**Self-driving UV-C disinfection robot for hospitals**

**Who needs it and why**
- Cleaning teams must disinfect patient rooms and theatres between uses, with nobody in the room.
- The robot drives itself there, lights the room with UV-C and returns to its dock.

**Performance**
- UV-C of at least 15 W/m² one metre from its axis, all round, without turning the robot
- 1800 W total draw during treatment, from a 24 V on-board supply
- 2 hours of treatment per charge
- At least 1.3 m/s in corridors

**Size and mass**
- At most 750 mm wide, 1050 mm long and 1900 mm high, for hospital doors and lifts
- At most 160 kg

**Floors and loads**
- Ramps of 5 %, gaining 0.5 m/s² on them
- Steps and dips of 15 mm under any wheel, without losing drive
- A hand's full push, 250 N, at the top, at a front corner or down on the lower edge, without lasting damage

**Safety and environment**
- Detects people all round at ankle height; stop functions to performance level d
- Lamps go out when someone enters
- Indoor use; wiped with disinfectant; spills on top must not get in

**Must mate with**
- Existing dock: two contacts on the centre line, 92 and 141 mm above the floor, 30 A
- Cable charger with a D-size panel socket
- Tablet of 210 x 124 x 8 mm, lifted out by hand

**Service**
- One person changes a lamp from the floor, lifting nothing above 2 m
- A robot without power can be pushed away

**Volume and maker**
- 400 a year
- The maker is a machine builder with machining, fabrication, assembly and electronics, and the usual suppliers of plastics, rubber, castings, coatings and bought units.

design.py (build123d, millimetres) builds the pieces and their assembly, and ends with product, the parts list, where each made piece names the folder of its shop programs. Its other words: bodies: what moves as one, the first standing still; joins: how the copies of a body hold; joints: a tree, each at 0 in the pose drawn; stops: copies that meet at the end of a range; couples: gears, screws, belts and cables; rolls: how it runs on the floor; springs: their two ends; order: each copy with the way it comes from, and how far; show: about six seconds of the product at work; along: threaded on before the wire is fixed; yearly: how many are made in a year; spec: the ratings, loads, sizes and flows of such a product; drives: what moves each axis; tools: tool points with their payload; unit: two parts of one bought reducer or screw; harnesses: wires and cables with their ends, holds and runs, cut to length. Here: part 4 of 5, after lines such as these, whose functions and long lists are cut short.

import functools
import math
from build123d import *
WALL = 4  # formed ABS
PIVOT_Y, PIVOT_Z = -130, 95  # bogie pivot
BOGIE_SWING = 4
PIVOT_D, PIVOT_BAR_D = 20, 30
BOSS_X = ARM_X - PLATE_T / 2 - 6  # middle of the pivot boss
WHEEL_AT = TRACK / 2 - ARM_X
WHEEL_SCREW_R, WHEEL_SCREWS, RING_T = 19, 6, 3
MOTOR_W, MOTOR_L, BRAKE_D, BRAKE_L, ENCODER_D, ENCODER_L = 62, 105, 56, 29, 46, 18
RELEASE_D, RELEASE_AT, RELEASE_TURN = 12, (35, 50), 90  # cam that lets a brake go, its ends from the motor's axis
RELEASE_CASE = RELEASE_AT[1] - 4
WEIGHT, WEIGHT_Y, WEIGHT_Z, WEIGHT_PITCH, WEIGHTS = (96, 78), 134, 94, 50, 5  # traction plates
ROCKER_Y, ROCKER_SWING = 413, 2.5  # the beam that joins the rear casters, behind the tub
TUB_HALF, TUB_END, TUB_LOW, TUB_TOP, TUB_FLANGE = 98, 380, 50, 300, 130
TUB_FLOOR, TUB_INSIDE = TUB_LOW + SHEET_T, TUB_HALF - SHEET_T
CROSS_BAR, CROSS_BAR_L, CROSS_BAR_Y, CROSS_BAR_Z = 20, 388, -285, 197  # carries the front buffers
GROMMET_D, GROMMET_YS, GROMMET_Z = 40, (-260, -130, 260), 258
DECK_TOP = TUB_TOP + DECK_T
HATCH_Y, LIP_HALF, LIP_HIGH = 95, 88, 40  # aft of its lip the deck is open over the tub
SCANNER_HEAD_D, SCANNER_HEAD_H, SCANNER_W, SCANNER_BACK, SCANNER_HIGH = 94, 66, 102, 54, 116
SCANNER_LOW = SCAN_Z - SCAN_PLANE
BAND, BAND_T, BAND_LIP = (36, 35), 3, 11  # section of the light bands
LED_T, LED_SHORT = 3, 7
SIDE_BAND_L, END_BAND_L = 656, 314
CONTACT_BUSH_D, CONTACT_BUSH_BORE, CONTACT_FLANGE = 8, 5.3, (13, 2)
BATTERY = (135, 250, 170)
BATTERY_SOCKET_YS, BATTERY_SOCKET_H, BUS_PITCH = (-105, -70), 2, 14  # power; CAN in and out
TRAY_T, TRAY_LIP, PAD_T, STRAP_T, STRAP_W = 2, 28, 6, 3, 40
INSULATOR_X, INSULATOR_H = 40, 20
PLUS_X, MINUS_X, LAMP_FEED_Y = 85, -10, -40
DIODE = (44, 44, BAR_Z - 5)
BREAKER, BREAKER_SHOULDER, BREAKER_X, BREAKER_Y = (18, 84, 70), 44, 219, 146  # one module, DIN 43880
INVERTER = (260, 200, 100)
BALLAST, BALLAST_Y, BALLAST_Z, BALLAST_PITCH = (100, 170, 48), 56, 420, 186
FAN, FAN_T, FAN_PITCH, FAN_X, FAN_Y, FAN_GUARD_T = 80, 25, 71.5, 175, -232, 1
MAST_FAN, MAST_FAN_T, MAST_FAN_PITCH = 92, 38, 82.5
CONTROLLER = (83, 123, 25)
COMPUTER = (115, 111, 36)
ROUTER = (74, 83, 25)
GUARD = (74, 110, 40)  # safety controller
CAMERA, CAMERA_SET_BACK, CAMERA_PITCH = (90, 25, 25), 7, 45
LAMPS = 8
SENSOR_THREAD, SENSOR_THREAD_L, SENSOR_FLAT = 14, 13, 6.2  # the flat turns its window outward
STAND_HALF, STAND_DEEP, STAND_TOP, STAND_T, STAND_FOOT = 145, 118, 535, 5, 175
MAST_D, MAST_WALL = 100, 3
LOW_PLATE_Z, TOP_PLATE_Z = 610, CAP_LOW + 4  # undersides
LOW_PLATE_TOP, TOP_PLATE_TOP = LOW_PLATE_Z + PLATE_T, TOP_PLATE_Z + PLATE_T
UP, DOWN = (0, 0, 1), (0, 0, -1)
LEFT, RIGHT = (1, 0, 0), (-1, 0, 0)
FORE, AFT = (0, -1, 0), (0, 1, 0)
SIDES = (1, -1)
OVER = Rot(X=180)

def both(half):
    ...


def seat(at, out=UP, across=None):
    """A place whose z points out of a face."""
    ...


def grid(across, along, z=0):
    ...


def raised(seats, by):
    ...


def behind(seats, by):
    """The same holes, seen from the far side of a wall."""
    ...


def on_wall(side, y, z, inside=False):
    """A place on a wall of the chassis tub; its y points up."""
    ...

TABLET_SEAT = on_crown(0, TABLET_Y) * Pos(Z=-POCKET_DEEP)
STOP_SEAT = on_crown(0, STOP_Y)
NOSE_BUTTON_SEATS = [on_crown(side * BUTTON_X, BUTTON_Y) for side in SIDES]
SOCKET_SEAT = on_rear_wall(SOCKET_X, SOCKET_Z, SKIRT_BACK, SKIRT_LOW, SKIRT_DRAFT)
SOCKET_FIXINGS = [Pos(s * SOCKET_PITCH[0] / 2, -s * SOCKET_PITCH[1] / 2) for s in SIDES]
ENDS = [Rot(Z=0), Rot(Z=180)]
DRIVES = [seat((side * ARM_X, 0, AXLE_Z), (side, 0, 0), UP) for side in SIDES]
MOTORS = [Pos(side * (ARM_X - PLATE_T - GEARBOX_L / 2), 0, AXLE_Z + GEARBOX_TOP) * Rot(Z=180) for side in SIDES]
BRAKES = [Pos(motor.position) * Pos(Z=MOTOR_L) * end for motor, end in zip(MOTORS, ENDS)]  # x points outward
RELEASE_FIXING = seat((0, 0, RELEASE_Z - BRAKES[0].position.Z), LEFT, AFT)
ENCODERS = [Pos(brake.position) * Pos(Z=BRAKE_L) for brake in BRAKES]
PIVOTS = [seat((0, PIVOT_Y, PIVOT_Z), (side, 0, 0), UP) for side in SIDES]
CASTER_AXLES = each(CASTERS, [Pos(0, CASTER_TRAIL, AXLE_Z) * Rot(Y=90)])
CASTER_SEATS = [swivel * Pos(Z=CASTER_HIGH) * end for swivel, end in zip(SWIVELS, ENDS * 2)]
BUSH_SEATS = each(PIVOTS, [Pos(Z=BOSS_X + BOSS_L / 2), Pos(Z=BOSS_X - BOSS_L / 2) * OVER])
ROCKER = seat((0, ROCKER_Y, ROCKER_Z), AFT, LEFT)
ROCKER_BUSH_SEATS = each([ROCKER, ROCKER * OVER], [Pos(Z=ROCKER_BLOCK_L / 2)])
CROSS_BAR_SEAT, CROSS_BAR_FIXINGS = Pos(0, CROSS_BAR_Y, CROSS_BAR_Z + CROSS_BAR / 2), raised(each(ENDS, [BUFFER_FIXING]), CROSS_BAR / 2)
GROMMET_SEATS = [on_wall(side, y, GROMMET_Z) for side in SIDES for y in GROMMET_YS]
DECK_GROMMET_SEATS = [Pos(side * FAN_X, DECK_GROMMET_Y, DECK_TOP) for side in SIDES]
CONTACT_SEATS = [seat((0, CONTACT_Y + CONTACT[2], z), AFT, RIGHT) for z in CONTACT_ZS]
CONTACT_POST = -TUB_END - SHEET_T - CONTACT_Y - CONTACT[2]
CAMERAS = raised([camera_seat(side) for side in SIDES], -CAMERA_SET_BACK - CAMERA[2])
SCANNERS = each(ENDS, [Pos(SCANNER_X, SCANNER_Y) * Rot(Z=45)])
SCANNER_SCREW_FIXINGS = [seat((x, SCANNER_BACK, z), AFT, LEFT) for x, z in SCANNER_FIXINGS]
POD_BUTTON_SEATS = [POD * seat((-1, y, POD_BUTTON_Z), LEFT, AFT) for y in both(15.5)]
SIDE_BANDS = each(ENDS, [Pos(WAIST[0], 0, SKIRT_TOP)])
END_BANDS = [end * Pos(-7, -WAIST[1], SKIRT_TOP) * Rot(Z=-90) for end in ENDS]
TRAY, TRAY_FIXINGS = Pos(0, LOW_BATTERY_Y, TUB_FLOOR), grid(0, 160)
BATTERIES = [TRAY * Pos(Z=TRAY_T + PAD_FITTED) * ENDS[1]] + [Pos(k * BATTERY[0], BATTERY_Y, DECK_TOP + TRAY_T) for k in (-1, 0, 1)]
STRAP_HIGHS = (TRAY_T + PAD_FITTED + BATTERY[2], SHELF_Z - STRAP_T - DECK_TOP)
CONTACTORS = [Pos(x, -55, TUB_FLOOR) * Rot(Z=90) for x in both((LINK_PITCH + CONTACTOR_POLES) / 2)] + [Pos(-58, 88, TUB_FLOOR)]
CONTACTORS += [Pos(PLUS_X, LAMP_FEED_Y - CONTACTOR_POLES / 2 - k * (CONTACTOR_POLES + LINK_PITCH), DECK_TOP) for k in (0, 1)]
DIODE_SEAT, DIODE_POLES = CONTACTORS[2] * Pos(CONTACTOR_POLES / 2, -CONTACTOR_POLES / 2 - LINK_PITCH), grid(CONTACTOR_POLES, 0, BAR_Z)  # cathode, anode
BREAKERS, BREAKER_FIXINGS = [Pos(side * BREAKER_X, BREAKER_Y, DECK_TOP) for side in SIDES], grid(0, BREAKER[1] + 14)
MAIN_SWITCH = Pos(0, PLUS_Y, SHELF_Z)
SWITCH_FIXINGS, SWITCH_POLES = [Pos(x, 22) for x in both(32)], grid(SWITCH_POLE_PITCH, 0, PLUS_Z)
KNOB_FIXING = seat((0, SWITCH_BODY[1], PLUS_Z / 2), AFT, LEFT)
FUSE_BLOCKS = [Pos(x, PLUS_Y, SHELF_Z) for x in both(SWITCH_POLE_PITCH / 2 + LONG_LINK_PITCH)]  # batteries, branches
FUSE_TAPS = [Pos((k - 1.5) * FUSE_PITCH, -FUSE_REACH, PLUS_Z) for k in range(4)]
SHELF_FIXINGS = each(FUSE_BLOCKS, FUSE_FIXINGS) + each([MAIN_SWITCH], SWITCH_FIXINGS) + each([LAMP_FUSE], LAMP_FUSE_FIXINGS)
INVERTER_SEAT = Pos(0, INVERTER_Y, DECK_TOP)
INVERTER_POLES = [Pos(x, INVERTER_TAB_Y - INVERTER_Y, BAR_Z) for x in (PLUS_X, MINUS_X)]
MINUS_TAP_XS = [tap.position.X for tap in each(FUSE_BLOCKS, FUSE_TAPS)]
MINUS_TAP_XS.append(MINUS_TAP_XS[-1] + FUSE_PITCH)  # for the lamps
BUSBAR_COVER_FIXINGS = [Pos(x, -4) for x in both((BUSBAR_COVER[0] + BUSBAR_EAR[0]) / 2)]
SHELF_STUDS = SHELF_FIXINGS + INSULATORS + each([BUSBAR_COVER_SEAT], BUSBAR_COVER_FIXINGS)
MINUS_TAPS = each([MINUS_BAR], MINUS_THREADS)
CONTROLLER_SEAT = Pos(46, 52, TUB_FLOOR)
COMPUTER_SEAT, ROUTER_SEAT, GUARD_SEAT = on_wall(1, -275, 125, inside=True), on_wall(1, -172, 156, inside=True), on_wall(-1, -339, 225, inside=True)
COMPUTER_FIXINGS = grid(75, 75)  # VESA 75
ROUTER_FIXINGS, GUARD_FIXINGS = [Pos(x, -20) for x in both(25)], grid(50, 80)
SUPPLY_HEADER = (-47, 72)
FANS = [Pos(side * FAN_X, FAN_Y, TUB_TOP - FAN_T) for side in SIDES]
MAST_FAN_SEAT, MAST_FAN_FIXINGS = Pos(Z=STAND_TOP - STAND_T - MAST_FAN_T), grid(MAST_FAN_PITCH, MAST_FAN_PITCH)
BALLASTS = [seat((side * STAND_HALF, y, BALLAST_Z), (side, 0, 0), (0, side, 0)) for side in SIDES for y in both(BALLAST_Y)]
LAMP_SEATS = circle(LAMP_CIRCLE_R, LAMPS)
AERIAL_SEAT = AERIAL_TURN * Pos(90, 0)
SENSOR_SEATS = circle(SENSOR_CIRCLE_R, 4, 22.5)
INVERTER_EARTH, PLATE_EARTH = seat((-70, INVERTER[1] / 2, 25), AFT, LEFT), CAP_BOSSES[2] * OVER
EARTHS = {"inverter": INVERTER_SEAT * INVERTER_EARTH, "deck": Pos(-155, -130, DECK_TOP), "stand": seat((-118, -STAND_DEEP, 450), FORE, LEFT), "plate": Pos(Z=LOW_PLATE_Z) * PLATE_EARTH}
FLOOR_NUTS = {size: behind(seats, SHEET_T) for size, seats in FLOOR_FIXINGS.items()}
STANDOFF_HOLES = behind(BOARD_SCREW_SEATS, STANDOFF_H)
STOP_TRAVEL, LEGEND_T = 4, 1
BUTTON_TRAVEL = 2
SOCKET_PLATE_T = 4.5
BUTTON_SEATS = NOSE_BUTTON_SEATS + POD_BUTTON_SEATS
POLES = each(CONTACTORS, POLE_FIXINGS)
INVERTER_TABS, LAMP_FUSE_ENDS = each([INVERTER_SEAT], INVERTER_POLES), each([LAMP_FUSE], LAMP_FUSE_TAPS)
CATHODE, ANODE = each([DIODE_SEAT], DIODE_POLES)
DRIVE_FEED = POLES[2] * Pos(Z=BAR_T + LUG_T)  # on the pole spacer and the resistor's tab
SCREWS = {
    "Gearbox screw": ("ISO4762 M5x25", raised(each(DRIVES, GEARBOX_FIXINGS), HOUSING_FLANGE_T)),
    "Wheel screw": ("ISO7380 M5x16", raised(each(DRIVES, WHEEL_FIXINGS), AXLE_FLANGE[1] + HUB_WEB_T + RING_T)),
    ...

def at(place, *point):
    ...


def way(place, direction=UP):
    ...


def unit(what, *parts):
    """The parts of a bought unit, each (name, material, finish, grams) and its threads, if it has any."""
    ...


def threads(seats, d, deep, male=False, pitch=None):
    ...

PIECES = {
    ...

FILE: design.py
    **unit("battery main switch 48 V 200 A, rotary, lockable", ("Main switch", "PA6-GF30", "black plastic", 200, threads(SWITCH_POLES, 6, 12)), ("Main switch knob", "PA6-GF30", "red plastic", 12)),
    **unit("busbar insulator 19 x 20, tapped M4 at both ends", ("Insulator", "PA6-GF30", "red plastic", 14, threads([Pos(Z=INSULATOR_H)], 4, 7), threads([OVER], 4, 10))),
    **unit("fusible wirewound resistor 22 ohm 10 W, flameproof, for pulses of 50 J, with two M6 tabs", ("Precharge resistor", "ceramic", "white ceramic", 18)),
    **unit("ideal diode module 60 V 50 A, 1 milliohm, M6 posts, with an input monitor pin behind 1k", ("Dock diode", "PA6-GF30", "black plastic", 140, threads(DIODE_POLES, 6, 12))),
    **unit("residual-current circuit breaker RCBO 230 V 6 A 30 mA, one module, on a screw-down foot", ("Mains breaker", "PA6", "light grey plastic", 130)),
    **unit("sine inverter 24 V to 230 V 2000 W, remote input, self-resetting thermal and overload cut-outs, two outlets, neutral bonded to earth", ("Inverter", "aluminium", "#2c5f9e paint", 5600, threads(INVERTER_POLES, 6, 12), threads([INVERTER_EARTH], 4, 10))),
    **unit("electronic ballast 230 V for two UV-C lamps of 180 W, dimmable by a trimmer, set to 95 %, with fault contact", ("Ballast", "aluminium", "aluminium", 1500)),
    **unit("fan 80 mm, 24 V 2 W, 64 m3/h", ("Fan frame", "PBT-GF30", "black plastic", 55), ("Fan rotor", "PBT-GF30", "black plastic", 30)),
    **unit("finger guard for an 80 mm fan, steel sheet", ("Fan guard", "steel", "zinc steel", 24)),
    **unit("fan 92 x 38 mm, 24 V 12 W, 180 m3/h", ("Mast fan frame", "PBT-GF30", "black plastic", 130), ("Mast fan rotor", "PBT-GF30", "black plastic", 70)),
    **unit("two-channel brushless motor controller 24 V, 2 x 20 A, 30 A peak, CAN, stop input, encoder loop-through", ("Motor controller", "aluminium", "black paint", 420)),
    **unit("safety controller PL d 24 V 6 W, twelve inputs, ten short-circuit-proof outputs of 0.7 A, speed monitor for two encoders, CAN", ("Safety controller", "PC", "#f2c200 plastic", 340, threads(behind(GUARD_FIXINGS, 0), 4, 8))),
    **unit("fanless computer 12 V 20 W, VESA 75", ("Computer", "aluminium", "black paint", 850, threads(behind(COMPUTER_FIXINGS, 0), 4, 8))),
    **unit("wireless router 24 V 5 W", ("Router", "aluminium", "aluminium", 160, threads(behind(ROUTER_FIXINGS, 0), 4, 8))),
    **unit("puck aerial 2.4 and 5 GHz, stud M12 x 1", ("Aerial", "ABS", "black plastic", 45, threads([Pos()], 12, 14, True, 1))),
    **unit("panel nut M12 x 1", ("Aerial nut", "brass", "nickel", 4, threads([Pos(Z=4)], 12, 4, pitch=1))),
    **unit("stereo depth camera 90 x 25 x 25 with gyro, USB-C 5 V 2 W", ("Depth camera", "aluminium", "black paint", 72, threads(behind(grid(CAMERA_PITCH, 0), 0), 3, 5))),
    **unit("compact safety laser scanner 270 degrees, 24 V 6 W, four field sets on two input pairs", ("Scanner body", "aluminium", "#f2c200 paint", 550, threads(SCANNER_SCREW_FIXINGS, 5, 10)), ("Scanner head", "PC", "black plastic", 250)),
    **unit("infrared motion sensor M14 x 1, 5 V, side window, output pulsed while all is still", ("Motion sensor", "PTFE", "black plastic", 16, threads([Pos(Z=SENSOR_THREAD_L)], SENSOR_THREAD, SENSOR_THREAD_L, True, 1))),
    **unit("panel nut M14 x 1", ("Sensor nut", "brass", "nickel", 2, threads([Pos(Z=2.5)], SENSOR_THREAD, 2.5, pitch=1))),
    **unit(
        "short push button for a 22 mm hole, momentary, 24 V 1 A",
        ("Button body", "stainless steel", "stainless steel", 24, threads([Pos()], 22, 12, True, 1)),
        *[(name, "PC", finish, 2) for name, finish in (("Button cap", "#e3e8ea plastic"), ("Yellow button cap", "#f2c200 plastic"), ("Blue button cap", "#1560d0 plastic"))],
    ),
    **unit("panel nut M22 x 1", ("Button nut", "brass", "nickel", 4, threads([Pos(Z=3)], 22, 3, pitch=1))),
    **unit("emergency stop button 22 mm, 30 mm head, twist release", ("Stop body", "PA6", "#b9bcbe plastic", 14, threads([Pos()], 22, 16, True, 1.5)), ("Stop head", "PA6", "#d5281b plastic", 12)),
    **unit("contact block 2 NC 24 V 4 A on a ring nut M22 x 1.5", ("Stop contacts", "PA6", "black plastic", 26, threads([Pos(Z=-WALL)], 22, 12, pitch=1.5))),
    **unit("yellow backing disc 60 for a 22 mm stop button", ("Stop disc", "PC", "#f7d417 plastic", 3)),
    **unit("twist-lock panel socket, D size, 4 poles, 20 A", ("Charge socket", "PA6", "black plastic", 16)),
    **unit("D-size fixing plate with two M3 threads", ("Socket plate", "zinc", "zinc steel", 9, threads(raised(SOCKET_FIXINGS, -WALL), 3, SOCKET_PLATE_T))),
    **unit("8 inch tablet with its own battery", ("Tablet", "aluminium", "#d9dcde paint", 280), ("Tablet screen", "glass", "#16191c plastic", 50)),
    **unit("magnetic charging contacts 5 V 2 A", ("Tablet contacts", "PC", "black plastic", 6)),
    **unit("RGB LED strip 24 V 7 W, 8 wide, 642 long, self-adhesive", ("Side LED strip", "PC", "white plastic", 20)),
    **unit("RGB LED strip 24 V 3 W, 8 wide, 300 long, self-adhesive", ("End LED strip", "PC", "white plastic", 9)),
    **unit("ceramic lamp socket G10q, 600 V 3 A", ("Lamp socket", "ceramic", "white ceramic", 36)),
    **unit("UV-C amalgam lamp 254 nm 180 W, 19 x 1052, G10q", ("Lamp base", "ceramic", "#efe6c8 ceramic", 70), ("Lamp tube", "glass", "clear", 140), ("Lamp tip", "ceramic", "white ceramic", 15)),
    **unit("round wire circlip DIN 7993 A 26, stainless", ("Spacer circlip", "stainless steel", "stainless steel", 1.9)),
    **unit("fused quartz tube 34 x 1.5, 1014 long", ("Quartz sleeve", "glass", "clear", 345)),
}


# ---------------------------------------------------------------- bodies, joints and joins
def lot(name, count=1, k=0):
    """The k-th lot of so many copies."""
    return [f"{name}-{k * count + n + 1}" for n in range(count)]


def nth(k, *names):
    return [f"{name}-{k + 1}" for name in names]


def joined(how, name, count, *hosts):
    """So many copies to each host in turn."""
    return [[copy, host, how] for k, host in enumerate(hosts) for copy in lot(name, count, k)]


def joint(name, on, place, kind="hinge", axis=None, **words):
    return {"name": name, "type": kind, "on": on, "moves": name, "at": at(place), "axis": axis or way(place), **words}


HANDS = ("left", "right")
CORNERS = [f"{end} {hand}" for end in ("front", "rear") for hand in HANDS]
BUTTONS = {"start button": "Button cap-1", "lamp button": "Button cap-2", "reset button": "Yellow button cap-1", "power button": "Blue button cap-1"}
GEARMOTOR = ("Gearbox case", "Motor stator", "Brake body", "Encoder body", "Motor rotor", "Brake disc", "Encoder disc", "Gearbox output", "Brake release")
CASTER = ("Caster stem", "Caster fork", "Caster wheel", "Caster tyre")
NOSE_BRACKETS = ["Cover bracket-1", *lot("Flank bracket", 2)]
SHELF_NUTS = lot("Shelf nut", len(SHELF_FIXINGS + BUSBAR_COVER_FIXINGS))
BANDS = {"Side": ["Side light band-1", "Right side light band-1"], "End": lot("End light band", 2)}
FLOOR, FLANKS, STAND = "Chassis floor-1", ("Left chassis side-1", "Right chassis side-1"), "Tower stand-1"

BODIES, JOINTS = {"chassis": [FLOOR]}, []
for k, hand in enumerate(HANDS):
    BODIES[f"{hand} bogie"] = nth(k, "Bogie plate", "Caster pad", "Pivot boss", "Bearing housing", "Bore circlip", "Caster stem", "Caster nut", *GEARMOTOR[:4])
    BODIES[f"{hand} bogie"] += lot("Pivot bush", 2, k) + lot("Bearing outer ring", 2, k) + lot("Gearbox screw", 4, k) + lot("Traction plate", WEIGHTS, k) + lot("Traction screw", 2, k)
    BODIES[f"{hand} wheel"] = nth(k, "Drive axle", "Axle circlip", "Key", "Gearbox output", "Wheel hub", "Drive tyre", "Wheel ring") + lot("Bearing inner ring", 2, k) + lot("Wheel screw", WHEEL_SCREWS, k)
    BODIES[f"{hand} rotor"] = nth(k, *GEARMOTOR[4:7])
    BODIES[f"{hand} fan"], BODIES[f"{hand} brake release"] = nth(k, "Fan rotor"), nth(k, "Brake release")
    JOINTS += [
        joint(f"{hand} bogie", "chassis", PIVOTS[k] * Pos(Z=BOSS_X), axis=LEFT, range=both(BOGIE_SWING), holds_by="load"),  # the floor under its two wheels sets it, and the chassis rises with it
        joint(f"{hand} wheel", f"{hand} bogie", DRIVES[k] * Pos(Z=WHEEL_AT), axis=LEFT),
        joint(f"{hand} rotor", f"{hand} bogie", MOTORS[k]),
        joint(f"{hand} fan", "chassis", FANS[k]),
        joint(f"{hand} brake release", f"{hand} bogie", BRAKES[k] * RELEASE_FIXING * Pos(Z=RELEASE_AT[0]), range=(0, RELEASE_TURN), holds_by=nth(k, "Brake release", "Brake body")),
    ]
BODIES["rocker"] = ["Rocker beam-1", "Rocker block-1", *lot("Rocker bush", 2), *lot("Caster stem", 2, 1), *lot("Caster nut", 2, 1)]
JOINTS.append(joint("rocker", "chassis", ROCKER, range=both(ROCKER_SWING), holds_by="load"))  # the floor under the rear casters sets it
for k, corner in enumerate(CORNERS):
    BODIES[f"{corner} swivel"], BODIES[f"{corner} caster"] = nth(k, "Caster fork"), nth(k, *CASTER[2:])
    JOINTS += [joint(f"{corner} swivel", f"{HANDS[k]} bogie" if k < 2 else "rocker", CASTER_SEATS[k]), joint(f"{corner} caster", f"{corner} swivel", CASTER_AXLES[k])]
for (name, cap), place in zip(BUTTONS.items(), BUTTON_SEATS):
    BODIES[name] = [cap]
    JOINTS.append(joint(name, "chassis", place, "slide", range=(-BUTTON_TRAVEL, 0)))
BODIES |= {"stop button": ["Stop head-1"], "tablet": ["Tablet-1", "Tablet screen-1"], "mast fan": ["Mast fan rotor-1"], "main switch": ["Main switch knob-1"]}
JOINTS.append(joint("mast fan", "chassis", MAST_FAN_SEAT))
JOINTS.append(joint("main switch", "chassis", MAIN_SWITCH * KNOB_FIXING, range=(0, 90), holds_by=["Main switch knob-1", "Main switch-1"]))
JOINTS.append(joint("stop button", "chassis", STOP_SEAT, "slide", range=(-STOP_TRAVEL, 0)))  # it latches when pushed, and a twist frees it
JOINTS.append(joint("tablet", "chassis", TABLET_SEAT, "slide", range=(0, 120), loose=True))  # the contacts' magnets also keep it in its pocket

JOINS = [
    *[[copy, flank, "weld"] for flank in FLANKS for copy in (FLOOR, "End plate-1", "Tail plate-1", "Pivot shaft-1", "Cross bar-1")],  # MAG fillets on chassis and bogies, TIG on the mast
    *joined("weld", "Outrigger", 2, *FLANKS),
    *joined("weld", "Gusset", 2, *FLANKS),
    *joined("weld", "Gusset", 1, *lot("Outrigger", 4)),
    *[[copy, "Tail plate-1", "weld"] for copy in ("Rocker pin-1", "Tail ledge-1")],
    *joined("weld", "Rocker block", 1, "Rocker beam-1"),  # fillets of 10 along both sides
    *[["Pod arm-1", host, "weld"] for host in (FLANKS[1], "End plate-1")],
    *joined("weld", "Pivot boss", 1, *lot("Bogie plate", 2)),
    *joined("weld", "Caster pad", 1, *lot("Bogie plate", 2)),
    *joined("weld", "Mast foot", 1, "Mast-1"),
    *joined("weld", "Mast head", 1, "Mast-1"),
    *joined("press", "Shelf stud", len(SHELF_STUDS), "Wide battery strap-1"),
    *joined("press", "Mast dowel", 2, "Mast foot-1", "Mast head-1"),
    *joined("press", "Retainer nut", 2, "Battery retainer-1"),
    *joined("press", "Ledge nut", 2, "End plate-1", "Tail ledge-1"),
    *joined("press", "Floor nut", len(FLOOR_NUTS[4]), FLOOR),
    *joined("press", "Battery nut", 4, FLOOR),
    *joined("press", "Earth nut", 1, STAND),
    *joined("press", "Standoff", 6, FLOOR, STAND),
    *joined("press", "Ballast nut", 8, STAND),
    *joined("press", "Reflector nut", 4, *lot("Reflector half", 2)),
    *joined("press", "Pivot bush", 2, *lot("Pivot boss", 2)),
    *joined("press", "Rocker bush", 2, "Rocker block-1"),
    *joined("press", "Bearing inner ring", 2, *lot("Drive axle", 2)),
    *joined("press", "Bracket nut", 1, *NOSE_BRACKETS),
    *joined("press", "Cap insert", 1, *lot("Cap boss", 4)),  # melted in hot
    *joined("press", "Lamp spacer", 1, *lot("Lamp tube", LAMPS)),  # slit, and pressed on the glass by its circlip
    *joined("press", "Quartz sleeve", 1, *lot("Sleeve ring", LAMPS)),  # pushed in by hand: the rubber cup is 0.8 tight
    *joined("snap", "Spacer circlip", 1, *lot("Lamp spacer", LAMPS)),
    *joined("overmould", "Drive tyre", 1, *lot("Wheel hub", 2)),  # into the rim's knurl, over a polyurethane bonding primer
    *[[copy, "Nose cover-1", "glue"] for copy in NOSE_BRACKETS],
    *joined("glue", "Roof pad", 1, "Terminal cover-1"),
    *joined("glue", "Retainer pad", 1, "Battery retainer-1"),
    *joined("glue", "Side pad", 2, "Wide battery strap-1"),
    *joined("glue", "Cap boss", 4, "Cap-1"),
    *joined("glue", "Tablet contacts", 1, "Nose cover-1"),
    *joined("glue", "Battery pad", 1, "Battery tray-1"),
    *joined("glue", "Side LED strip", 1, *BANDS["Side"]),
    *joined("glue", "End LED strip", 1, *BANDS["End"]),
    *joined("snap", "Pivot circlip", 2, "Pivot shaft-1"),
    *joined("snap", "Rocker circlip", 1, "Rocker pin-1"),
    *joined("snap", "Axle circlip", 1, *lot("Drive axle", 2)),
    *joined("snap", "Bore circlip", 1, *lot("Bearing housing", 2)),
]


# ---------------------------------------------------------------- wiring
# 24 V, 80 A: four batteries, each through a 40 A fuse, then by link bars through the main switch to the other fuses. From there:
#   lamps, 75 A, fuse 100 A: "Lamp feed", contactors 4 and 5 in series, inverter; 230 V, twice 3.5 A by "Mains" through a 6 A breaker to two ballasts, by "Lamp" to the sockets
#     contactor 4 closes first, and the resistor across contactor 5 fills the inverter's capacitors, 1.3 A at most; "Inverter" starts it last and stops it first
#   "Earth" ties deck, tower stand and lower lamp plate, and with it the reflector, to the inverter's earth
#   drives, 24 A, fuse 30 A: "Drive supply", contactors 1 and 2 in series, motor controller; by "Drive" and "Encoder" to each motor
#   dock, 30 A, fuse 40 A: "Dock", diode, contactor 3; DOCK is read on the pads' side of the diode, so it falls with the charger's voltage and the contactor opens
#   cable charger, 10 A, fuse 15 A: "Charger"; the packs report charge and heat by "Battery bus"
#   logic, 7 A at most, fuse 10 A: "Logic" to the power board, which the blue button latches on ("Pod")
#     each lead that it feeds has a self-resetting fuse that trips under the wire's rating: router, both controllers, scanners and lights ("Corner")
#     it makes 12 V with a 5 A converter for the computer, which takes 2.1 A with its two cameras
#     by "Link", 2 A: the lamp board, which makes 5 V, 2 A for tablet ("Nose") and motion sensors ("Tower"), and switches the fans
# The stop button's two contacts ("Nose") feed the coils of contactors 3, 4 (STOP1) and 5 (STOP2), and two inputs of the safety controller.
# That reads both encoders ("Speed") and picks the scanners' field by FIELD1 to 4: 1.2 m at 1.5 m/s, down to a docking field under 0.3 m/s.
#   Start: mirror contacts closed, no charger, and both brakes armed (ARMED1, ARMED2); K1, and the resistor across contactor 2 fills the motor controller's capacitors; then K2, BRAKE1, BRAKE2 and RUN.
#   Stop: RUN drops, and the motors slow at 1.5 m/s2 into the batteries. At rest, after 1.1 s, or at once if the speed doesn't fall, brakes and contactors drop.
#   A brake that is released by hand opens its switch: the drives stay off and the buzzer sounds until its cam is turned back.
FIELDS, LIGHTS = "FIELD1 FIELD2 FIELD3 FIELD4", "+LED RED GREEN BLUE"
HEADERS = {  # by board, from J1 on: name, place, nets from pin 1 on
    "Power board": {
        "supply": (SUPPLY_HEADER, "VBAT GND"),
        "link": ((-30, 86), "+LINK GND STOP1 STOP2 CANH CANL"),
        "contactors": ((-6, 86), "K1 GND K2 GND +SENSE MIRROR STOP1 K3 +SENSE UNDOCKED DOCK GND"),
        "controller": ((16, 86), "+CTRL GND CANH CANL RUN GND"),
        "batteries": ((34, 86), "CANH CANL"),
        "charger": ((47, 76), "PLUGGED +SENSE"),
        "left brake": ((47, 61), "BRAKE1 GND +SENSE ARMED1"),
        "router": ((47, 46), "+ROUTER GND"),
        "computer": ((47, 20), "+12V GND CANH CANL A1 B1 A2 B2"),
        "corner 1": ((47, -21), f"+SCAN GND SAFE1 CLEAR1 A1 B1 {FIELDS} {LIGHTS}"),
        "right brake": ((-47, 47), "BRAKE2 GND +SENSE ARMED2"),
        "corner 2": ((-47, 22), f"+SCAN GND SAFE2 CLEAR2 A2 B2 {FIELDS} {LIGHTS}"),
        "pod": ((-47, -16), "RESET +SENSE POWER GND"),
        "safety inputs": ((-18, -84), "+GUARD GND STOP1 STOP2 SAFE1 CLEAR1 SAFE2 CLEAR2 RESET MIRROR UNDOCKED PLUGGED ARMED1 ARMED2 CANH CANL"),
        "safety outputs": ((12, -84), f"K1 K2 BRAKE1 BRAKE2 RUN GND {FIELDS}"),
    },
    "Lamp board": {
        "deck link": ((-76, -27), "+LINK GND STOP1 STOP2 CANH CANL"),
        "nose": ((-22, -27), "+STOP STOP1 +STOP STOP2 START GND ARM GND +5V GND"),
        "lamp contactors": ((54, -27), "STOP1 K4 STOP2 K5 MIRROR GND"),
        "inverter": ((34, -27), "STOP2 REMOTE"),
        "left fan": ((76, -27), "+FAN FAN"),
        "right fan": ((-50, -27), "+FAN FAN"),
        "mast fan": ((16, -27), "+FAN FLUE"),
        "left tower": ((74, 27), "+5V GND PIR1 PIR4 FAULT1 GND"),
        "right tower": ((-74, 27), "+5V GND PIR2 PIR3 FAULT2 GND"),
    },
}
NETS = {name: nets for board in HEADERS.values() for name, (_, nets) in board.items()}
# Free lengths of each harness, run by run
FREE = {
    "Battery 1": [105, 53, 225, 200, 140], "Battery 2": [76, 38, 44], "Battery 3": [76, 36, 115], "Battery 4": [76, 38, 300], "Battery bus 1": [60, 280, 200, 90],
    "Battery bus 2": [100, 205, 285], "Battery bus 3": [145], "Battery bus 4": [145], "Lamp feed": [104, 64, 265, 102, 185, 130], "Earth": [120, 185, 205],
    "Logic": [115, 52, 240, 65], "Tub logic": [165, 150, 110], "Drive supply": [105, 53, 240, 57], "Tub drive supply": [100, 140, 105], "Drive feed": [72],
    "Dock": [105, 53, 240, 53], "Tub dock": [60, 95, 255, 140, 110, 110, 125, 125], "Charger": [105, 53, 230, 59], "Tub charger": [185, 170, 120, 125, 180, 125, 70],
    "Contactors": [60, 120, 75, 85, 140, 75], "Drive left": [140, 115, 330, 160, 150, 90], "Encoder left": [300, 240], "Corner 1": [265, 60, 140, 165],
    "Drive right": [140, 115, 330, 205, 150, 100], "Encoder right": [300, 275], "Corner 2": [305, 125, 105, 140, 60, 140, 165], "Pod": [275, 80, 85],
    "Controller": [60, 285], "Safety inputs": [130], "Safety outputs": [180], "Speed": [385, 105], "Computer": [175], "Router": [185], "Network": [150],
    "Camera 1": [200], "Camera 2": [270], "Tub link": [80, 225, 60], "Link": [65, 135, 135, 185], "Tub aerial": [120, 255],
    "Aerial": [60, 205, 145, 233, 233, 233, 233, 130], "Inverter": [95], "Mast fan": [195], "Lamp contactors": [200, 130, 55], "Fan left": [100, 200],
    "Mains left": [195, 140, 115, 105, 95, 67, 115, 150, 41, 75], "Tower left": [130, 120, 70, 120, 80, 70], "Fan right": [115, 200],
    "Mains right": [195, 140, 115, 105, 95, 67, 115, 150, 41, 75], "Tower right": [130, 85, 70, 120, 160, 70], "Lamp 1": [90], "Lamp 2": [110], "Lamp 3": [95, 115],
    "Lamp 4": [135], "Lamp 5": [90], "Lamp 6": [110], "Lamp 7": [95, 115], "Lamp 8": [135], "Nose": [470, 150, 65, 215, 140],
}
COLOURS = 2 * "white yellow green blue grey violet orange pink brown".split()
FIXED_COLOURS = {"GND": "black", "VBAT": "red", "CELLS": "red", "L": "brown", "N": "blue", "PE": "green-yellow"}
HARNESSES, TIE_MOUNTS = [], []


def header(name):
    board = next(board for board in HEADERS if name in HEADERS[board])
    return {"board": f"{board}-1", "ref": f"J{[*HEADERS[board]].index(name) + 1}", "nets": NETS[name], "keyed": f"labelled {name}"}


def port(copy, by, nets, place, point=(0, 0, 0), out=UP, row=LEFT, **words):
    return {"on": copy, "by": by, "nets": nets, "at": at(place, *point), "out": way(place, out), "row": way(place, row), **words}


def lug(copy, net, place, out, size=6, **words):
    return {"on": copy, "by": f"ring M{size}", "nets": net, "at": at(place), "out": out, "row": way(place), **words}


def tie(host, place, turn=0, bundle=6):
    TIE_MOUNTS.append((host, mount := place * Rot(Z=turn)))
    return {"tie": f"Tie mount-{len(TIE_MOUNTS)}", "at": at(mount, 0, 0, 5.2 + bundle / 2), "along": way(mount, LEFT)}


def fork(point, along):
    return {"at": point, "along": along}


def harness(name, after, stations, runs, *links, cables=(), covers={}):
    """runs are (from, points and ties on the way, to). Each link (from, to, size, amps) gives a wire for every net that its two ends share, or for those that it goes on to name."""
    pins = {key: [*enumerate(station.pop("nets").split(), 1)] for key, station in stations.items() if "nets" in station}
    wires = []
    for a, b, size, amps, *named in links:
        for far, net in [next(pin for pin in pins[b] if pin[1] == net) for net in named] or [*pins[b]]:
            if near := next((pin for pin in pins[a] if pin[1] == net), None):
                for key, pin in ((a, near), (b, (far, net))):
                    pins[key].append(pins[key].pop(pins[key].index(pin)))  # a further wire takes the net's next pin
                wires.append([net, f"{a}.{near[0]}", f"{b}.{far}", f"{size} {FIXED_COLOURS.get(net, 'red' if net[0] == '+' else COLOURS[far - 1])}", amps])
    lengths, laid = iter(FREE[name]), []
    for run in runs:
        laid.append([run[0], next(lengths)])
        for stop in run[1:]:
            if isinstance(stop, dict):
                stations[key := f"tie {len(stations)}"] = stop
                laid[-1] += [key, next(lengths)]
            else:
                laid[-1].append(stop)
    ends, holds = ({key: station for key, station in stations.items() if (key in pins) == is_end} for is_end in (True, False))
    HARNESSES.append({"name": name, "after": after, "ends": ends, "holds": holds, "runs": [{"via": run, "cover": covers[k]} if k in covers else run for k, run in enumerate(laid)], "wires": wires, "cables": cables})


def lead(name, after, a, b, size, amps, *points, cover=None):
    harness(name, after, {"a": a, "b": b}, [("a", *points, "b")], ("a", "b", size, amps), covers={0: cover} if cover else {})


def patch(name, after, a, b, kind, d, amps, *points):
    harness(name, after, {"a": a, "b": b}, [("a", *points, "b")], cables=[{"kind": kind, "d": d, "from": "a", "to": "b", "amps": amps}])


def wall_tie(side, y, z, turn=0, bundle=6):
    return tie(FLANKS[side < 0], on_wall(side, y, z, inside=True), turn, bundle)


def on_shaft(x):
    return {"by": "tape", "on": "Pivot shaft-1", "at": (x, PIVOT_Y, PIVOT_Z + PIVOT_BAR_D / 2 + 3), "along": AFT}


def coil(k, nets):
    return port(f"Contactor-{k + 1}", "Micro-Fit 2x2", nets, CONTACTORS[k], (24, 0, 31), LEFT, AFT, keyed=f"labelled K{k + 1}")


def on_controller(by, nets, x, y):
    return port("Motor controller-1", by, nets, CONTROLLER_SEAT, (x, y, CONTROLLER[2]))


def on_computer(by, x, nets=""):
    return port("Computer-1", by, nets, COMPUTER_SEAT, (x, COMPUTER[1] / 2, 16), AFT)


def on_router(by, x, nets=""):
    return port("Router-1", by, nets, ROUTER_SEAT, (x, ROUTER[1] / 2, 13), AFT)


def on_ballast(k, by, nets, x, z=14):
    return port(f"Ballast-{k + 1}", by, nets, BALLASTS[k], (x, BALLAST[1] / 2, z), AFT)


def on_guard(by, y, nets=""):
    return port("Safety controller-1", by, nets, GUARD_SEAT, (0, y, GUARD[2]))


def pack_plug(k):
    return port(f"Battery-{k + 1}", "XT90", "CELLS GND", BATTERIES[k], (0, BATTERY_SOCKET_YS[0], BATTERY[2] + BATTERY_SOCKET_H), after=PACKS_IN)


def bus_plug(k, n):
    return port(f"Battery-{k + 1}", "Micro-Fit 2x1", "CANH CANL", BATTERIES[k], (both(BUS_PITCH / 2)[n], BATTERY_SOCKET_YS[1], BATTERY[2] + BATTERY_SOCKET_H), keyed="either port serves")


def on_strap(x, bundle):
    return tie("Battery strap-1", TRAY * Pos(x, 0, STRAP_HIGHS[0] + STRAP_T), 90, bundle)


def on_lip(name, bundle):
    return tie("Deck-1", seat((LIP_XS[name], HATCH_Y, TUB_TOP + LIP_HIGH - 14), AFT, UP), 0, bundle)


def plug_pair(name, by, nets, after):
    """Where a harness parts, under its tie on the deck's lip: the deck's half and the tub's."""
    half = {"by": by, "nets": nets, "at": (LIP_XS[name], HATCH_Y + 9, PAIR_Z), "row": AFT}
    return half | {"out": UP, "mates": f"Tub {name.lower()}.a", "after": after}, half | {"out": DOWN, "mates": f"{name}.a"}


def taps(k, net, y=165, z=508):
    """The k-th fuse's outlet, its neighbour on the minus busbar, and where their wires meet."""
    outlet = lug(f"Fuse block-{k // 4 + 1}", net, FUSE_BLOCKS[k // 4] * FUSE_TAPS[k % 4], FORE, after=MINUS_COVERED)
    return {"fuse": outlet, "bar": lug("Minus busbar-1", "GND", MINUS_TAPS[k], FORE), "pair": fork((MINUS_TAP_XS[k], y, z), AFT)}


def to_lip(k):
    return [*FROM_TAPS, ("pair", (MINUS_TAP_XS[k], 123, 484), "lip")]


def branch(name, k, by, size, amps, bundle):
    """From the k-th fuse down to a plug pair; gives the tub's half of the pair."""
    upper, lower = plug_pair(name, by, "VBAT GND", ON_DECK)
    harness(name, ON_DECK, {**taps(k, "VBAT"), "lip": on_lip(name, bundle), "a": upper}, [*to_lip(k), ("lip", "a")], *[(key, "a", size, amps) for key in ("fuse", "bar")])
    return lower


# The steps after which harnesses are laid. Each lug lies before its screw goes in, and the packs are plugged in once all live metal is covered.
IN_TUB, ON_DECK, MINUS_COVERED, ON_MAST, ON_STAND, PACKS_IN = "Skirt screw-1", "Insulator screw-1", "Busbar cover-1", "Mast screw-1", "Ballast screw-8", "Retainer screw-1"
LIP_XS, PAIR_Z = dict(zip(("Link", "Battery bus", "Battery 1", "Logic", "Dock", "Drive supply", "Aerial", "Charger"), range(-77, 78, 22))), 255
HEAVY, MEDIUM, LIGHT = "6 mm2 silicone", "4 mm2 silicone", "2.5 mm2 silicone"
GROMMETS = [at(place) for place in GROMMET_SEATS]
FROM_TAPS = [("fuse", "pair"), ("bar", "pair")]

harness(
    "Battery 1", ON_DECK, {"plug": pack_plug(0), **taps(3, "CELLS"), "lip": on_lip("Battery 1", 9)},
    [*to_lip(3), ("lip", (-30, 125, 275), on_strap(-24, 9), (-20, 325, 275), "plug")], *[("plug", key, HEAVY, 25) for key in ("fuse", "bar")],
)
for k, tap, points in ((1, 0, []), (2, 2, [(-40, 152, 532)]), (3, 1, [(100, 139, 534), (-70, 136, 534)])):
    harness(f"Battery {k + 1}", ON_DECK, {"plug": pack_plug(k), **taps(tap, "CELLS", 180, 526)}, [*FROM_TAPS, ("plug", *points, "pair")], *[("plug", key, HEAVY, 25) for key in ("fuse", "bar")])
for k, points in enumerate((
    [on_shaft(26), wall_tie(1, 105, 180, 140, 3), (60, 165, 250), on_strap(30, 3)],
    [on_strap(-50, 3), (-52, 125, 272), on_lip("Battery bus", 3), (-95, 121, 470), (-156, 150, 490)],
    [(-68, 194, 490)],
    [(68, 194, 490)],
)):
    ends = bus_plug(k - 1, 1) | {"after": PACKS_IN} if k else header("batteries"), bus_plug(k, 0) | {"after": PACKS_IN if k else IN_TUB}
    lead(f"Battery bus {k + 1}", (IN_TUB, ON_DECK, PACKS_IN, PACKS_IN)[k], *ends, "AWG24", 0.02, *points, cover="twisted")
harness(
    "Lamp feed", ON_DECK,
    {"fuse": lug("Lamp fuse-1", "VBAT", LAMP_FUSE_ENDS[0], FORE, after=MINUS_COVERED), "bar": lug("Minus busbar-1", "GND", MINUS_TAPS[-1], FORE), "pair": fork((164, 158, 508), AFT),
     "deck": tie("Deck-1", Pos(108, 50, DECK_TOP), 90, 16), "relay": lug("Contactor-4", "VBAT", POLES[7], AFT), "inverter": lug("Inverter-1", "GND", INVERTER_TABS[1], AFT)},
    [*FROM_TAPS, ("pair", (156, 119, 466), (120, 115, 370), "deck"), ("deck", "relay"), ("deck", (55, -5, 315), tie("Deck-1", Pos(MINUS_X, -70, DECK_TOP), 90, 9), "inverter")],
    ("fuse", "relay", "25 mm2 silicone", 75), ("bar", "inverter", "25 mm2 silicone", 75),
)
harness(
    "Earth", ON_STAND,
    {key: lug(host, "PE", place, out, 4, after=step) for (key, place), host, out, step in zip(EARTHS.items(), ("Inverter-1", "Deck-1", STAND, "Lower lamp plate-1"), (RIGHT, FORE, RIGHT, (-0.8, -0.6, 0)), (ON_DECK, ON_DECK, ON_STAND, ON_STAND))},
    [("inverter", (-135, -185, 325), "deck"), ("deck", (-155, -165, 360), (-155, -135, 420), "stand"), ("stand", (-142, -126, 485), (-108, -126, 545), (-84, -140, 590), "plate")],
    *[(a, b, "1.5 mm2", 0) for a, b in zip(EARTHS, [*EARTHS][1:])],
)
lead("Tub logic", IN_TUB, branch("Logic", 4, "XT30", "AWG16", 7, 5), header("supply"), "AWG16", 7, (-25, 90, 205), wall_tie(-1, 10, 170, 10, 5), wall_tie(-1, -135, 162, 10, 5))

harness(
    "Tub drive supply", IN_TUB,
    {"a": branch("Drive supply", 6, "Powerpole", MEDIUM, 24, 8), "fork": fork((12, 45, 175), (0.2, 0.6, 0.77)), "relay": lug("Contactor-1", "VBAT", POLES[1], AFT), "minus": on_controller("ferrule", "GND", -26, -40)},
    [("a", "fork"), ("fork", (-40, -10, 130), "relay"), ("fork", "minus")], *[("a", key, MEDIUM, 24) for key in ("relay", "minus")],
)
lead("Drive feed", IN_TUB, lug("Precharge resistor-1", "+DRIVE", DRIVE_FEED, AFT), on_controller("ferrule", "+DRIVE", 5, -40), MEDIUM, 24)
harness(
    "Tub dock", IN_TUB,
    {"a": branch("Dock", 5, "XT90", HEAVY, 30, 9), "fork": fork((-2, 98, 180), (0.35, 0.2, 0.92)), "rear": wall_tie(-1, -100, 135, 0, 9), "front": wall_tie(-1, -310, 120, 0, 9),
     "feed": lug("Contactor-3", "VBAT", POLES[5], LEFT), "diode": lug("Dock diode-1", "+DOCK", ANODE, (-0.6, -0.8, 0)),
     **{key: lug(f"Contact bush-{k + 1}", net, CONTACT_SEATS[k] * Pos(Z=CONTACT_POST + CONTACT_FLANGE[1]), RIGHT, 5, after="Dock contact-1") for k, (key, net) in enumerate((("minus", "GND"), ("plus", "+DOCK")))}},
    [("a", "fork"), ("fork", "feed"), ("fork", (-65, 45, 140), "rear"), ("diode", "rear"), ("rear", wall_tie(-1, -205, 128, 0, 9), "front"), ("front", (-55, -368, 94), "minus"), ("front", (-55, -368, 138), "plus")],
    ("a", "feed", HEAVY, 30), ("a", "minus", HEAVY, 30), ("diode", "plus", HEAVY, 30),
)
harness(
    "Tub charger", IN_TUB,
    {"socket": port("Charge socket-1", "spade 4.8", "VBAT GND PLUGGED +SENSE", SOCKET_SEAT, (0, 0, -26), DOWN, pins={str(n): at(SOCKET_SEAT * p) for n, p in enumerate(grid(11, 11, -26), 1)}),
     "rear": wall_tie(1, 185, 262), "a": branch("Charger", 7, "XT60", LIGHT, 10, 6), "board": header("charger")},
    [("socket", (180, 372, 205), (140, 368, 245), tie(FLANKS[0], on_wall(1, 330, GROMMET_Z), 0, 9), GROMMETS[2], (70, 238, 260), "rear"), ("rear", (80, 125, 218), "a"), ("rear", wall_tie(1, 70, 255, 20, 4), wall_tie(1, -40, 150, 50, 4), on_shaft(44), "board")],
    ("socket", "a", LIGHT, 10), ("socket", "board", "AWG20", 0.01), covers={0: "braid"},
)
harness(
    "Contactors", IN_TUB,
    {"board": header("contactors"), "fork": fork((-4, -20, 132), (0, 0.95, -0.3)), "k1": coil(0, "K1 GND MIRROR LOOP"), "k2": coil(1, "K2 GND LOOP +SENSE"), "k3": coil(2, "STOP1 K3 UNDOCKED +SENSE"),
     "sense": port("Dock diode-1", "Micro-Fit 2x1", "DOCK GND", DIODE_SEAT, (DIODE[0] / 2, 0, DIODE[2] - 8), LEFT, AFT)},
    [("board", on_shaft(-12), "fork"), ("fork", (-25, -8, 95), "k1"), ("fork", (28, -2, 95), "k2"), ("fork", "k3"), ("fork", "sense")],
    *[("board", key, "AWG22", 0.25) for key in ("k1", "k2", "k3", "sense")], ("k1", "k2", "AWG22", 0.01, "LOOP"),
)
for k, (side, hand) in enumerate(zip(SIDES, HANDS)):
    harness(
        f"Drive {hand}", IN_TUB,
        {"motor": port(f"Motor stator-{k + 1}", "MR60", "U V W", MOTORS[k], (0, -MOTOR_W / 2 - 8, MOTOR_L - 22), FORE),
         "brake": port(f"Brake body-{k + 1}", "lead", NETS[f"{hand} brake"], MOTORS[k], (0, -BRAKE_D / 2, MOTOR_L + 19), FORE),
         "fork": tie(f"Brake body-{k + 1}", BRAKES[k] * seat((RELEASE_CASE, 0, 7), LEFT, AFT), 0, 9), "tie": wall_tie(side, -60, 195, side * 35, 9),
         "phases": on_controller("MR60", "U V W", side * 22, -12), "board": header(f"{hand} brake")},
        [*[(key, (side * 178, y, z), "fork") for key, y, z in (("motor", 76, 222), ("brake", 52, 244))], ("fork", (side * 182, -105, 246), GROMMETS[3 * k + 1], (side * 66, -112, 236), "tie"), ("tie", "phases"), ("tie", (side * 72, -50, 160), on_shaft(side * 60), "board")],
        ("phases", "motor", "1.5 mm2 silicone", 12), ("board", "brake", "AWG24 flex", 0.4), covers={2: "braid", 4: "twisted"},
    )
    feedback = "+5V GND A NA B NB HU HV HW GND"
    harness(
        f"Encoder {hand}", IN_TUB, {"a": port(f"Encoder body-{k + 1}", "JST GH 10", feedback, ENCODERS[k], (0, -ENCODER_D / 2 - 6, ENCODER_L / 2), FORE), "b": on_controller("JST GH 10", feedback, side * 22, 12)},
        [("a", (side * 150, -105, 272), at(GROMMET_SEATS[3 * k + 1], 0, 9, 0), (side * 55, -95, 272), wall_tie(side, -8, 275, 0, 4), "b")],
        cables=[{"kind": "5x2x0.08 screened robot cable", "d": 4, "from": "a", "to": "b", "cores": [[net, str(n + 1), str(n + 1), COLOURS[n], 0.1] for n, net in enumerate(feedback.split())]}],
    )
    outside = fork(at(ENDS[k], 132, -272, 252), way(ENDS[k], (0.6, -0.8, 0)))
    ties = {"first": wall_tie(-1, -32, 235), "last": wall_tie(-1, 185, 255)} if k else {}
    trunk = [("board", (-55, -190, 190), "first"), ("first", wall_tie(-1, 85, 245), "last"), ("last", (-70, 238, 258), GROMMETS[5], "fork")] if k else [("board", (42, -262, 195), (58, -260, 250), GROMMETS[0], "fork")]
    strips = {"side": (SIDE_BANDS[k], 42 - SIDE_BAND_L / 2), "end": (END_BANDS[k], END_BAND_L / 2 - 42)}
    harness(
        f"Corner {k + 1}", IN_TUB,
        {"board": header(f"corner {k + 1}"), **ties, "fork": outside,
         "scanner": port(f"Scanner body-{k + 1}", "M12 12", NETS[f"corner {k + 1}"].removesuffix(LIGHTS), SCANNERS[k], (0, SCANNER_BACK, SCANNER_LOW + SCANNER_HEAD_H + 9), AFT, after="Deck screw-1"),
         **{key: port(f"{key.title()} LED strip-{k + 1}", "lead", LIGHTS, band, (BAND_LIP, y, BAND[1] - BAND_T - LED_T / 2), LEFT, AFT) for key, (band, y) in strips.items()}},
        [*trunk, ("fork", "scanner"), *[("fork", at(band, 0, y, BAND[1] + 14), at(band, BAND_LIP + 10, y, BAND[1] + 7), key) for key, (band, y) in strips.items()]],
        *[("board", key, "AWG24", 0.3) for key in ("scanner", *strips)], covers=dict.fromkeys(range(len(trunk)), "braid"),
    )
harness(
    "Pod", IN_TUB,
    {"board": header("pod"), "fork": fork((-145, -290, 240), (0.4, 0.8, 0.45)), **{key: port(f"Button body-{k + 3}", "solder", nets, POD_BUTTON_SEATS[k], (0, 0, -24), DOWN) for k, (key, nets) in enumerate((("reset", "RESET +SENSE"), ("power", "POWER GND")))}},
    [("board", (-60, -262, 225), GROMMETS[3], "fork"), ("fork", "reset"), ("fork", "power")], ("board", "reset", "AWG24", 0.01), ("board", "power", "AWG24", 0.01), covers={0: "sleeve"},
)
lead("Controller", IN_TUB, header("controller"), on_controller("Micro-Fit 2x3", NETS["controller"], 0, 36), "AWG22", 0.2, on_shaft(8), (22, -55, 140), (42, 60, 150), cover="twisted")
harness(
    "Safety inputs", IN_TUB, {"a": header("safety inputs"), "b": on_guard("Micro-Fit 2x8", -35, NETS["safety inputs"])}, [("a", "b")],
    ("a", "b", "AWG20", 1.6, *NETS["safety inputs"].split()[:2]), ("a", "b", "AWG22", 0.01, *NETS["safety inputs"].split()[2:]),
)
lead("Safety outputs", IN_TUB, header("safety outputs"), on_guard("Micro-Fit 2x5", 0, NETS["safety outputs"]), "AWG22", 0.4)
patch("Speed", IN_TUB, on_controller("RJ45", "", 28, -36), on_guard("RJ45", 37), "Cat6 slim patch cable", 3.8, 0, (60, -10, 165), (15, -110, 215), {"by": "tape", "on": "Cross bar-1", "at": at(CROSS_BAR_SEAT, 10, 0, CROSS_BAR / 2 + 2.5), "along": AFT}, (5, -330, 250))
lead("Computer", IN_TUB, header("computer"), on_computer("Micro-Fit 2x4", -24, NETS["computer"]), "AWG20", 2.1, (42, -243, 195), cover="twisted")
lead("Router", IN_TUB, header("router"), on_router("Micro-Fit 2x1", 0, NETS["router"]), "AWG22", 0.2, (52, -180, 212), cover="twisted")
patch("Network", IN_TUB, on_computer("RJ45", -45), on_router("RJ45", 22), "Cat6 slim patch cable", 3.8, 0, (78, -212, 246))
for k, side in enumerate(SIDES):
    patch(f"Camera {k + 1}", IN_TUB, port(f"Depth camera-{k + 1}", "USB-C", "", CAMERAS[k], out=DOWN), on_computer("USB-C", 48 - 17 * k), "USB cable", 3.6, 0.4, *([(66, -356, 150), (70, -358, 222)], [(-55, -320, 145), (38, -310, 215)])[k])

upper, lower = plug_pair("Link", "Micro-Fit 2x3", NETS["link"], ON_DECK)
lead("Tub link", IN_TUB, lower, header("link"), "AWG20", 2, wall_tie(-1, 50, 205), (-50, -40, 165), on_shaft(-32), cover="twisted")
lead(
    "Link", ON_DECK, upper, header("deck link") | {"after": ON_STAND}, "AWG20", 2,
    on_lip("Link", 6), (LIP_XS["Link"], 85, 362), *[tie("Deck-1", Pos(LIP_XS["Link"], y, DECK_TOP), 90) for y in (20, -110)], (-76, -168, 380), cover="twisted",
)
upper, lower = plug_pair("Aerial", "SMA", "", ON_STAND)
patch("Tub aerial", IN_TUB, lower, on_router("SMA", -18), "coax RG316", 2.5, 0, (60, 80, 212), wall_tie(1, 20, 236, 0, 3), (45, -60, 255), (45, -150, 250))
patch(
    "Aerial", ON_MAST, upper, port("Aerial-1", "SMA", "", AERIAL_SEAT, (0, 0, TOP_PLATE_TOP - 14), DOWN), "coax RG316", 2.5, 0,  # taped to the bare mast
    on_lip("Aerial", 3) | {"after": ON_STAND}, (15, 120, 460), tie(STAND, seat((0, STAND_DEEP, STAND_TOP - 23), AFT, UP), 0, 3), (0, 100, 560), (0, 60, 590),
    *[{"by": "tape", "on": "Mast-1", "at": (0, MAST_D / 2 + 1.5, TOP_PLATE_Z - 90 - 230 * k), "along": UP} for k in (4, 3, 2, 1, 0)],
)
lead("Inverter", ON_STAND, header("inverter"), port("Inverter-1", "Micro-Fit 2x1", NETS["inverter"], INVERTER_SEAT, (40, INVERTER[1] / 2, 76), AFT), "AWG24", 0.02, cover="twisted")
lead("Mast fan", ON_STAND, header("mast fan"), port("Mast fan frame-1", "lead", NETS["mast fan"], MAST_FAN_SEAT, (16, -MAST_FAN / 2, 5), FORE), "AWG24", 0.5, (16, -152, 425), (16, -120, 408), (16, -85, 440), cover="twisted")
harness(
    "Lamp contactors", ON_STAND,
    {"board": header("lamp contactors"), "tie": tie("Deck-1", Pos(132, -165, DECK_TOP), 90), "k4": coil(3, "STOP1 K4 MIRROR LOOP"), "k5": coil(4, "STOP2 K5 LOOP GND")},
    [("board", (115, -188, 385), "tie"), ("tie", (132, -85, 322), "k4"), ("tie", "k5")], ("board", "k4", "AWG22", 0.25), ("board", "k5", "AWG22", 0.25), ("k4", "k5", "AWG22", 0.01), covers={0: "braid"},
)
for k, (side, hand) in enumerate(zip(SIDES, HANDS)):
    lead(
        f"Fan {hand}", ON_STAND, header(f"{hand} fan"), port(f"Fan frame-{k + 1}", "JST XH 2", NETS[f"{hand} fan"], FANS[k], (0, FAN / 2, 5), AFT), "AWG24", 0.1,
        tie("Inverter-1", INVERTER_SEAT * seat((side * 106, INVERTER[1] / 2, 86), AFT, LEFT), 0, 3), at(DECK_GROMMET_SEATS[k], 0, -5, 30), at(DECK_GROMMET_SEATS[k]), at(DECK_GROMMET_SEATS[k], 0, -5, -20), cover="twisted",
    )
    ballast, face = f"Ballast-{2 * k + 2}", seat((side * (STAND_HALF + 32), BALLAST_Y + BALLAST[0] / 2, 490), AFT, UP)
    mains = {key: on_ballast(2 * k + n, "Mini-Fit 2x3", "L N PE L N PE", 0, 33) | {"keyed": f"labelled {key}"} for n, key in enumerate(("front", "rear"))}
    breaker = {key: port(f"Mains breaker-{k + 1}", "ferrule", "L N", BREAKERS[k] * end, (0, BREAKER[1] / 2, BREAKER_SHOULDER / 2), AFT, pitch=BREAKER[0] / 2) for key, end in zip(("line", "load"), ENDS)}
    harness(
        f"Mains {hand}", ON_STAND,
        {"inverter": port("Inverter-1", "Mini-Fit 2x2", "L N PE", INVERTER_SEAT, (side * INVERTER[0] / 2, 80, 70), (side, 0, 0), AFT), **breaker, **mains,
         "deck": tie("Deck-1", Pos(side * 232, 40, DECK_TOP), 90), "fork": fork((side * 212, 84, 358), UP), "low": tie(ballast, face * Pos(-65, 0)), "tie": tie(ballast, face)},
        [("inverter", (side * 175, -215, 368), (side * 208, -160, 330), tie("Deck-1", Pos(side * 214, -90, DECK_TOP), 90), "deck"), ("deck", tie("Deck-1", Pos(side * 240, 150, DECK_TOP), 90), (side * 238, 215, 324), "line"),
         ("fork", (side * 200, 112, 388), "low"), ("low", "tie"), ("tie", (side * 177, 88, 542), "rear"), ("rear", (side * 182, 0, 550), "front"), ("load", "fork"), ("deck", "fork")],
        ("inverter", "line", "1 mm2 600 V", 3.5), ("inverter", "rear", "1 mm2 600 V", 0, "PE"), ("load", "rear", "0.75 mm2 600 V", 3.5, "L", "N"), ("rear", "front", "0.75 mm2 600 V", 1.8, "L", "N", "PE"),
        covers=dict.fromkeys(range(6), "orange sleeve"),
    )
    sensors = {key: port(f"Motion sensor-{n}", "JST PH 3", f"+5V GND PIR{n}", SENSOR_SEATS[n - 1], (0, 0, LOW_PLATE_Z - 8), DOWN) for key, n in (("fore", 4 - k), ("aft", k + 1))}
    harness(
        f"Tower {hand}", ON_STAND,
        {"board": header(f"{hand} tower"), "first": tie(STAND, Pos(side * 120, -92, STAND_TOP), 90), "last": tie(STAND, Pos(side * 120, 22, STAND_TOP), 90), **sensors,
         "front": on_ballast(2 * k, "Micro-Fit 2x1", f"FAULT{k + 1} LOOP", 0), "rear": on_ballast(2 * k + 1, "Micro-Fit 2x1", "LOOP GND", 0)},
        [("board", (side * 105, -158, 528), "first"), ("first", "fore"), ("first", "front"), ("first", "last"), ("last", "aft"), ("last", "rear")],
        *[("board", key, "AWG26 PTFE", 0.01) for key in ("fore", "aft", "front", "rear")], ("front", "rear", "AWG26 PTFE", 0.01),
    )
for k, place in enumerate(LAMP_SEATS):
    filaments, ties = "F1 F2 F3 F4", [tie(STAND, ENDS[k // 4] * Pos(-82, 96, STAND_TOP), 0, 4)] if k % 4 == 2 else []
    lead(f"Lamp {k + 1}", ON_STAND, on_ballast((1, 3, 2, 0)[k // 2], "Mini-Fit 2x2", filaments, both(30)[k % 2]), port(f"Lamp socket-{k + 1}", "lead", filaments, place, (0, 0, LOW_PLATE_Z - 20), DOWN), "AWG20 PTFE 600 V", 2.1, *ties, cover="twisted")
harness(
    "Nose", "Tablet contacts-1",  # its loop lets the nose rise 300 while plugged in
    {"board": header("nose"), "fork": tie("Nose cover-1", TABLET_SEAT * Pos(-30, 44, -WALL) * OVER, 90), "stop": port("Stop contacts-1", "ferrule", "+STOP STOP1 +STOP STOP2", STOP_SEAT, (0, 17, -38), AFT, pitch=5),
     "tablet": port("Tablet contacts-1", "lead", "+5V GND", TABLET_SEAT, (0, 0, -WALL - 8), DOWN),
     **{net.lower(): port(f"Button body-{k + 1}", "JST PH 2", f"{net} GND", NOSE_BUTTON_SEATS[k], (0, 0, -24), DOWN) for k, net in enumerate(("START", "ARM"))}},
    [("board", (-22, -185, 440), (55, -235, 425), (95, -200, 460), (30, -175, 500), "fork"), *[("fork", key) for key in ("stop", "tablet", "start", "arm")]],
    ("board", "stop", "AWG22", 0.5), ("board", "tablet", "AWG22", 1.5), ("board", "start", "AWG24", 0.01), ("board", "arm", "AWG24", 0.01), covers={0: "braid"},
)
for copy, (host, _) in zip(lot("Tie mount", len(TIE_MOUNTS)), TIE_MOUNTS):
    JOINS.append([copy, host, "glue"])
    next((copies for copies in BODIES.values() if host in copies), BODIES["chassis"]).append(copy)


# ---------------------------------------------------------------- order of assembly
def put(copies, side=UP, travel=400):
    return {"put": [copies] if isinstance(copies, str) else copies, "from": side, "travel": travel}


def fitted(name, seats, first=0, last=None, travel=60):
    """Copies that each come in along their seat's axis: one step for each direction."""
    sides = {}
    for copy, place in list(zip(lot(name, len(seats)), seats))[first:last]:
        sides.setdefault(tuple(way(place)), []).append(copy)
    return [put(copies, side, travel) for side, copies in sides.items()]


def screwed(name, first=0, last=None):
    return fitted(name, SCREWS[name][1], first, last)


def group(name, steps, side=UP, travel=400):
    return [{"group": name, "steps": steps}, put("@" + name, side, travel)]


def mounts(*hosts, off=3):
    """The tie mounts on these copies; each is brought in so far off its face."""
    return [{"put": nth(k, "Tie mount"), "path": [way(mount, (0, 0, off)), (0, 0, -350 if way(mount)[2] < -0.5 else 350)]} for k, (host, mount) in enumerate(TIE_MOUNTS) if host in hosts]


def button_steps(k):
    return [put([f"Button body-{k + 1}", [*BUTTONS.values()][k]], way(BUTTON_SEATS[k]), 100), put(nth(k, "Button nut"), way(BUTTON_SEATS[k], DOWN), 30)]


def bogie_steps(k):
    out, inward = way(DRIVES[k]), way(DRIVES[k], DOWN)
    own = lambda name, side=out: put(nth(k, name), side, 120)
    bearings = [put(nth(2 * k + n, "Bearing outer ring", "Bearing inner ring"), out, 60) for n in (0, 1)]
    steps = [
        *map(own, ("Bogie plate", "Pivot boss", "Caster pad")),
        *fitted("Pivot bush", BUSH_SEATS, 2 * k, 2 * k + 2),
        *group(f"{HANDS[k]} axle", [own("Bearing housing"), *bearings, own("Bore circlip"), own("Drive axle"), own("Axle circlip", inward), own("Key", UP)], out),
        put(nth(k, *GEARMOTOR), inward),
        *mounts(*nth(k, "Brake body")),
        *screwed("Gearbox screw", 4 * k, 4 * k + 4),
        *group(f"{HANDS[k]} drive wheel", [own("Wheel hub"), own("Drive tyre")], out),
        own("Wheel ring"),
        *screwed("Wheel screw", WHEEL_SCREWS * k, WHEEL_SCREWS * (k + 1)),
        *[put(plate, inward) for plate in lot("Traction plate", WEIGHTS, k)],
        *screwed("Traction screw", 2 * k, 2 * k + 2),
        put(nth(k, *CASTER), DOWN),
        own("Caster nut", UP),
    ]
    return [*group(f"{HANDS[k]} bogie", steps, out), own("Pivot shim"), own("Pivot circlip")]


def rocker_steps():
    steps = [put("Rocker beam-1"), put("Rocker block-1", DOWN), *fitted("Rocker bush", ROCKER_BUSH_SEATS)]
    for k in (2, 3):
        steps += [put(nth(k, *CASTER), DOWN), put(nth(k, "Caster nut"))]
    return [*group("rocker", steps, AFT), put("Rocker shim-1", AFT, 120), put("Rocker circlip-1", AFT, 120)]


def band_steps(kind, seats):
    return [step for k in (0, 1) for step in group(f"{kind} light {k + 1}", [put(BANDS[kind][k]), put(nth(k, f"{kind} LED strip"), way(seats[k], LEFT))])]


def scanner_steps(k):
    return group(f"scanner {k + 1}", [put(nth(k, "Scanner body", "Scanner head")), put(nth(k, "Scanner hanger")), *screwed("Scanner screw", 4 * k, 4 * k + 4)], DOWN)


def lamp_steps(k):
    """The lamp is slid into its sleeve on the bench. Both enter from the side, a little raised; the lamp is plugged in by its base, and the sleeve pushed down."""
    lamp = [put(nth(k, "Lamp base", "Lamp tube", "Lamp tip")), *[put(copy, UP, OVER_MAST) for copy in nth(k, "Lamp spacer", "Spacer circlip")]]
    return [
        {"group": f"lamp {k + 1}", "steps": lamp},
        {"put": [f"@lamp {k + 1}", *nth(k, "Quartz sleeve")], "path": [(0, 0, LAMP_LIFT), way(LAMP_SEATS[k], (300, 0, 0))]},
        put(nth(k, "Lamp spring"), UP, 60),
        *group(f"holder {k + 1}", [put(nth(k, "Lamp holder")), put(nth(k, "Holder O-ring"), DOWN, 60)], UP, 80),
        put(nth(k, "Lamp lid"), UP, 60),
        *screwed("Lid screw", 2 * k, 2 * k + 2),
    ]


# For service the rear cover slides off after two screws: main switch, all nine fuses, both mains breakers, ballasts and all four packs' plugs lie open.
# The upper packs slide out aft once the retainer is off. Under their tray lies the hatch: the lower pack lifts through it, and motor controller and plug pairs are reached.
# A lamp leaves sideways in its sleeve after cap, lid and holder; nothing rises above 1770. The deck's fans hang under it, and come off from below.
# For inverter, lamp board and terminal cover the nose rises 300 after three screws, clear of the mirror and with the lamps in place.
# A drive wheel's screws are reached under the skirt's edge, each at the bottom of its turn.
OVER_MAST, LAMP_LIFT = 1500, 35
ORDER = [
    {"put": [FLOOR]},
    put([*FLANKS]),
    put("End plate-1", FORE),
    *group("tail", [put("Tail plate-1"), put("Rocker pin-1", AFT), put("Tail ledge-1")], AFT),
    put(lot("Floor nut", len(FLOOR_NUTS[4])) + lot("Battery nut", 4) + lot("Ledge nut", 4), DOWN, 60),
    put("Pod arm-1", RIGHT),
    *[put(lot("Outrigger", 2, k), side) for k, side in enumerate((LEFT, RIGHT))],
    *[put(lot("Gusset", 2, k), side) for k, side in enumerate((LEFT, RIGHT))],
    put(["Pivot shaft-1", "Cross bar-1"], LEFT, 500),
    *fitted("Standoff", STANDOFF_HOLES, 0, 6),
    put(lot("Buffer", 4), DOWN),
    *fitted("Grommet", GROMMET_SEATS),
    {"put": ["Power board-1"], "path": [(0, 0, 60), (0, 90, 0), (0, 0, 300)]},
    *screwed("Board screw", 0, 6),
    put([*lot("Contactor", 3), "Dock diode-1", "Motor controller-1"]),
    *screwed("Floor unit screw"),
    *mounts(*FLANKS, off=TUB_FLANGE - TUB_INSIDE),
    put([*lot("Link bar", 2), "Pole spacer-1"]),
    put("Precharge resistor-1"),
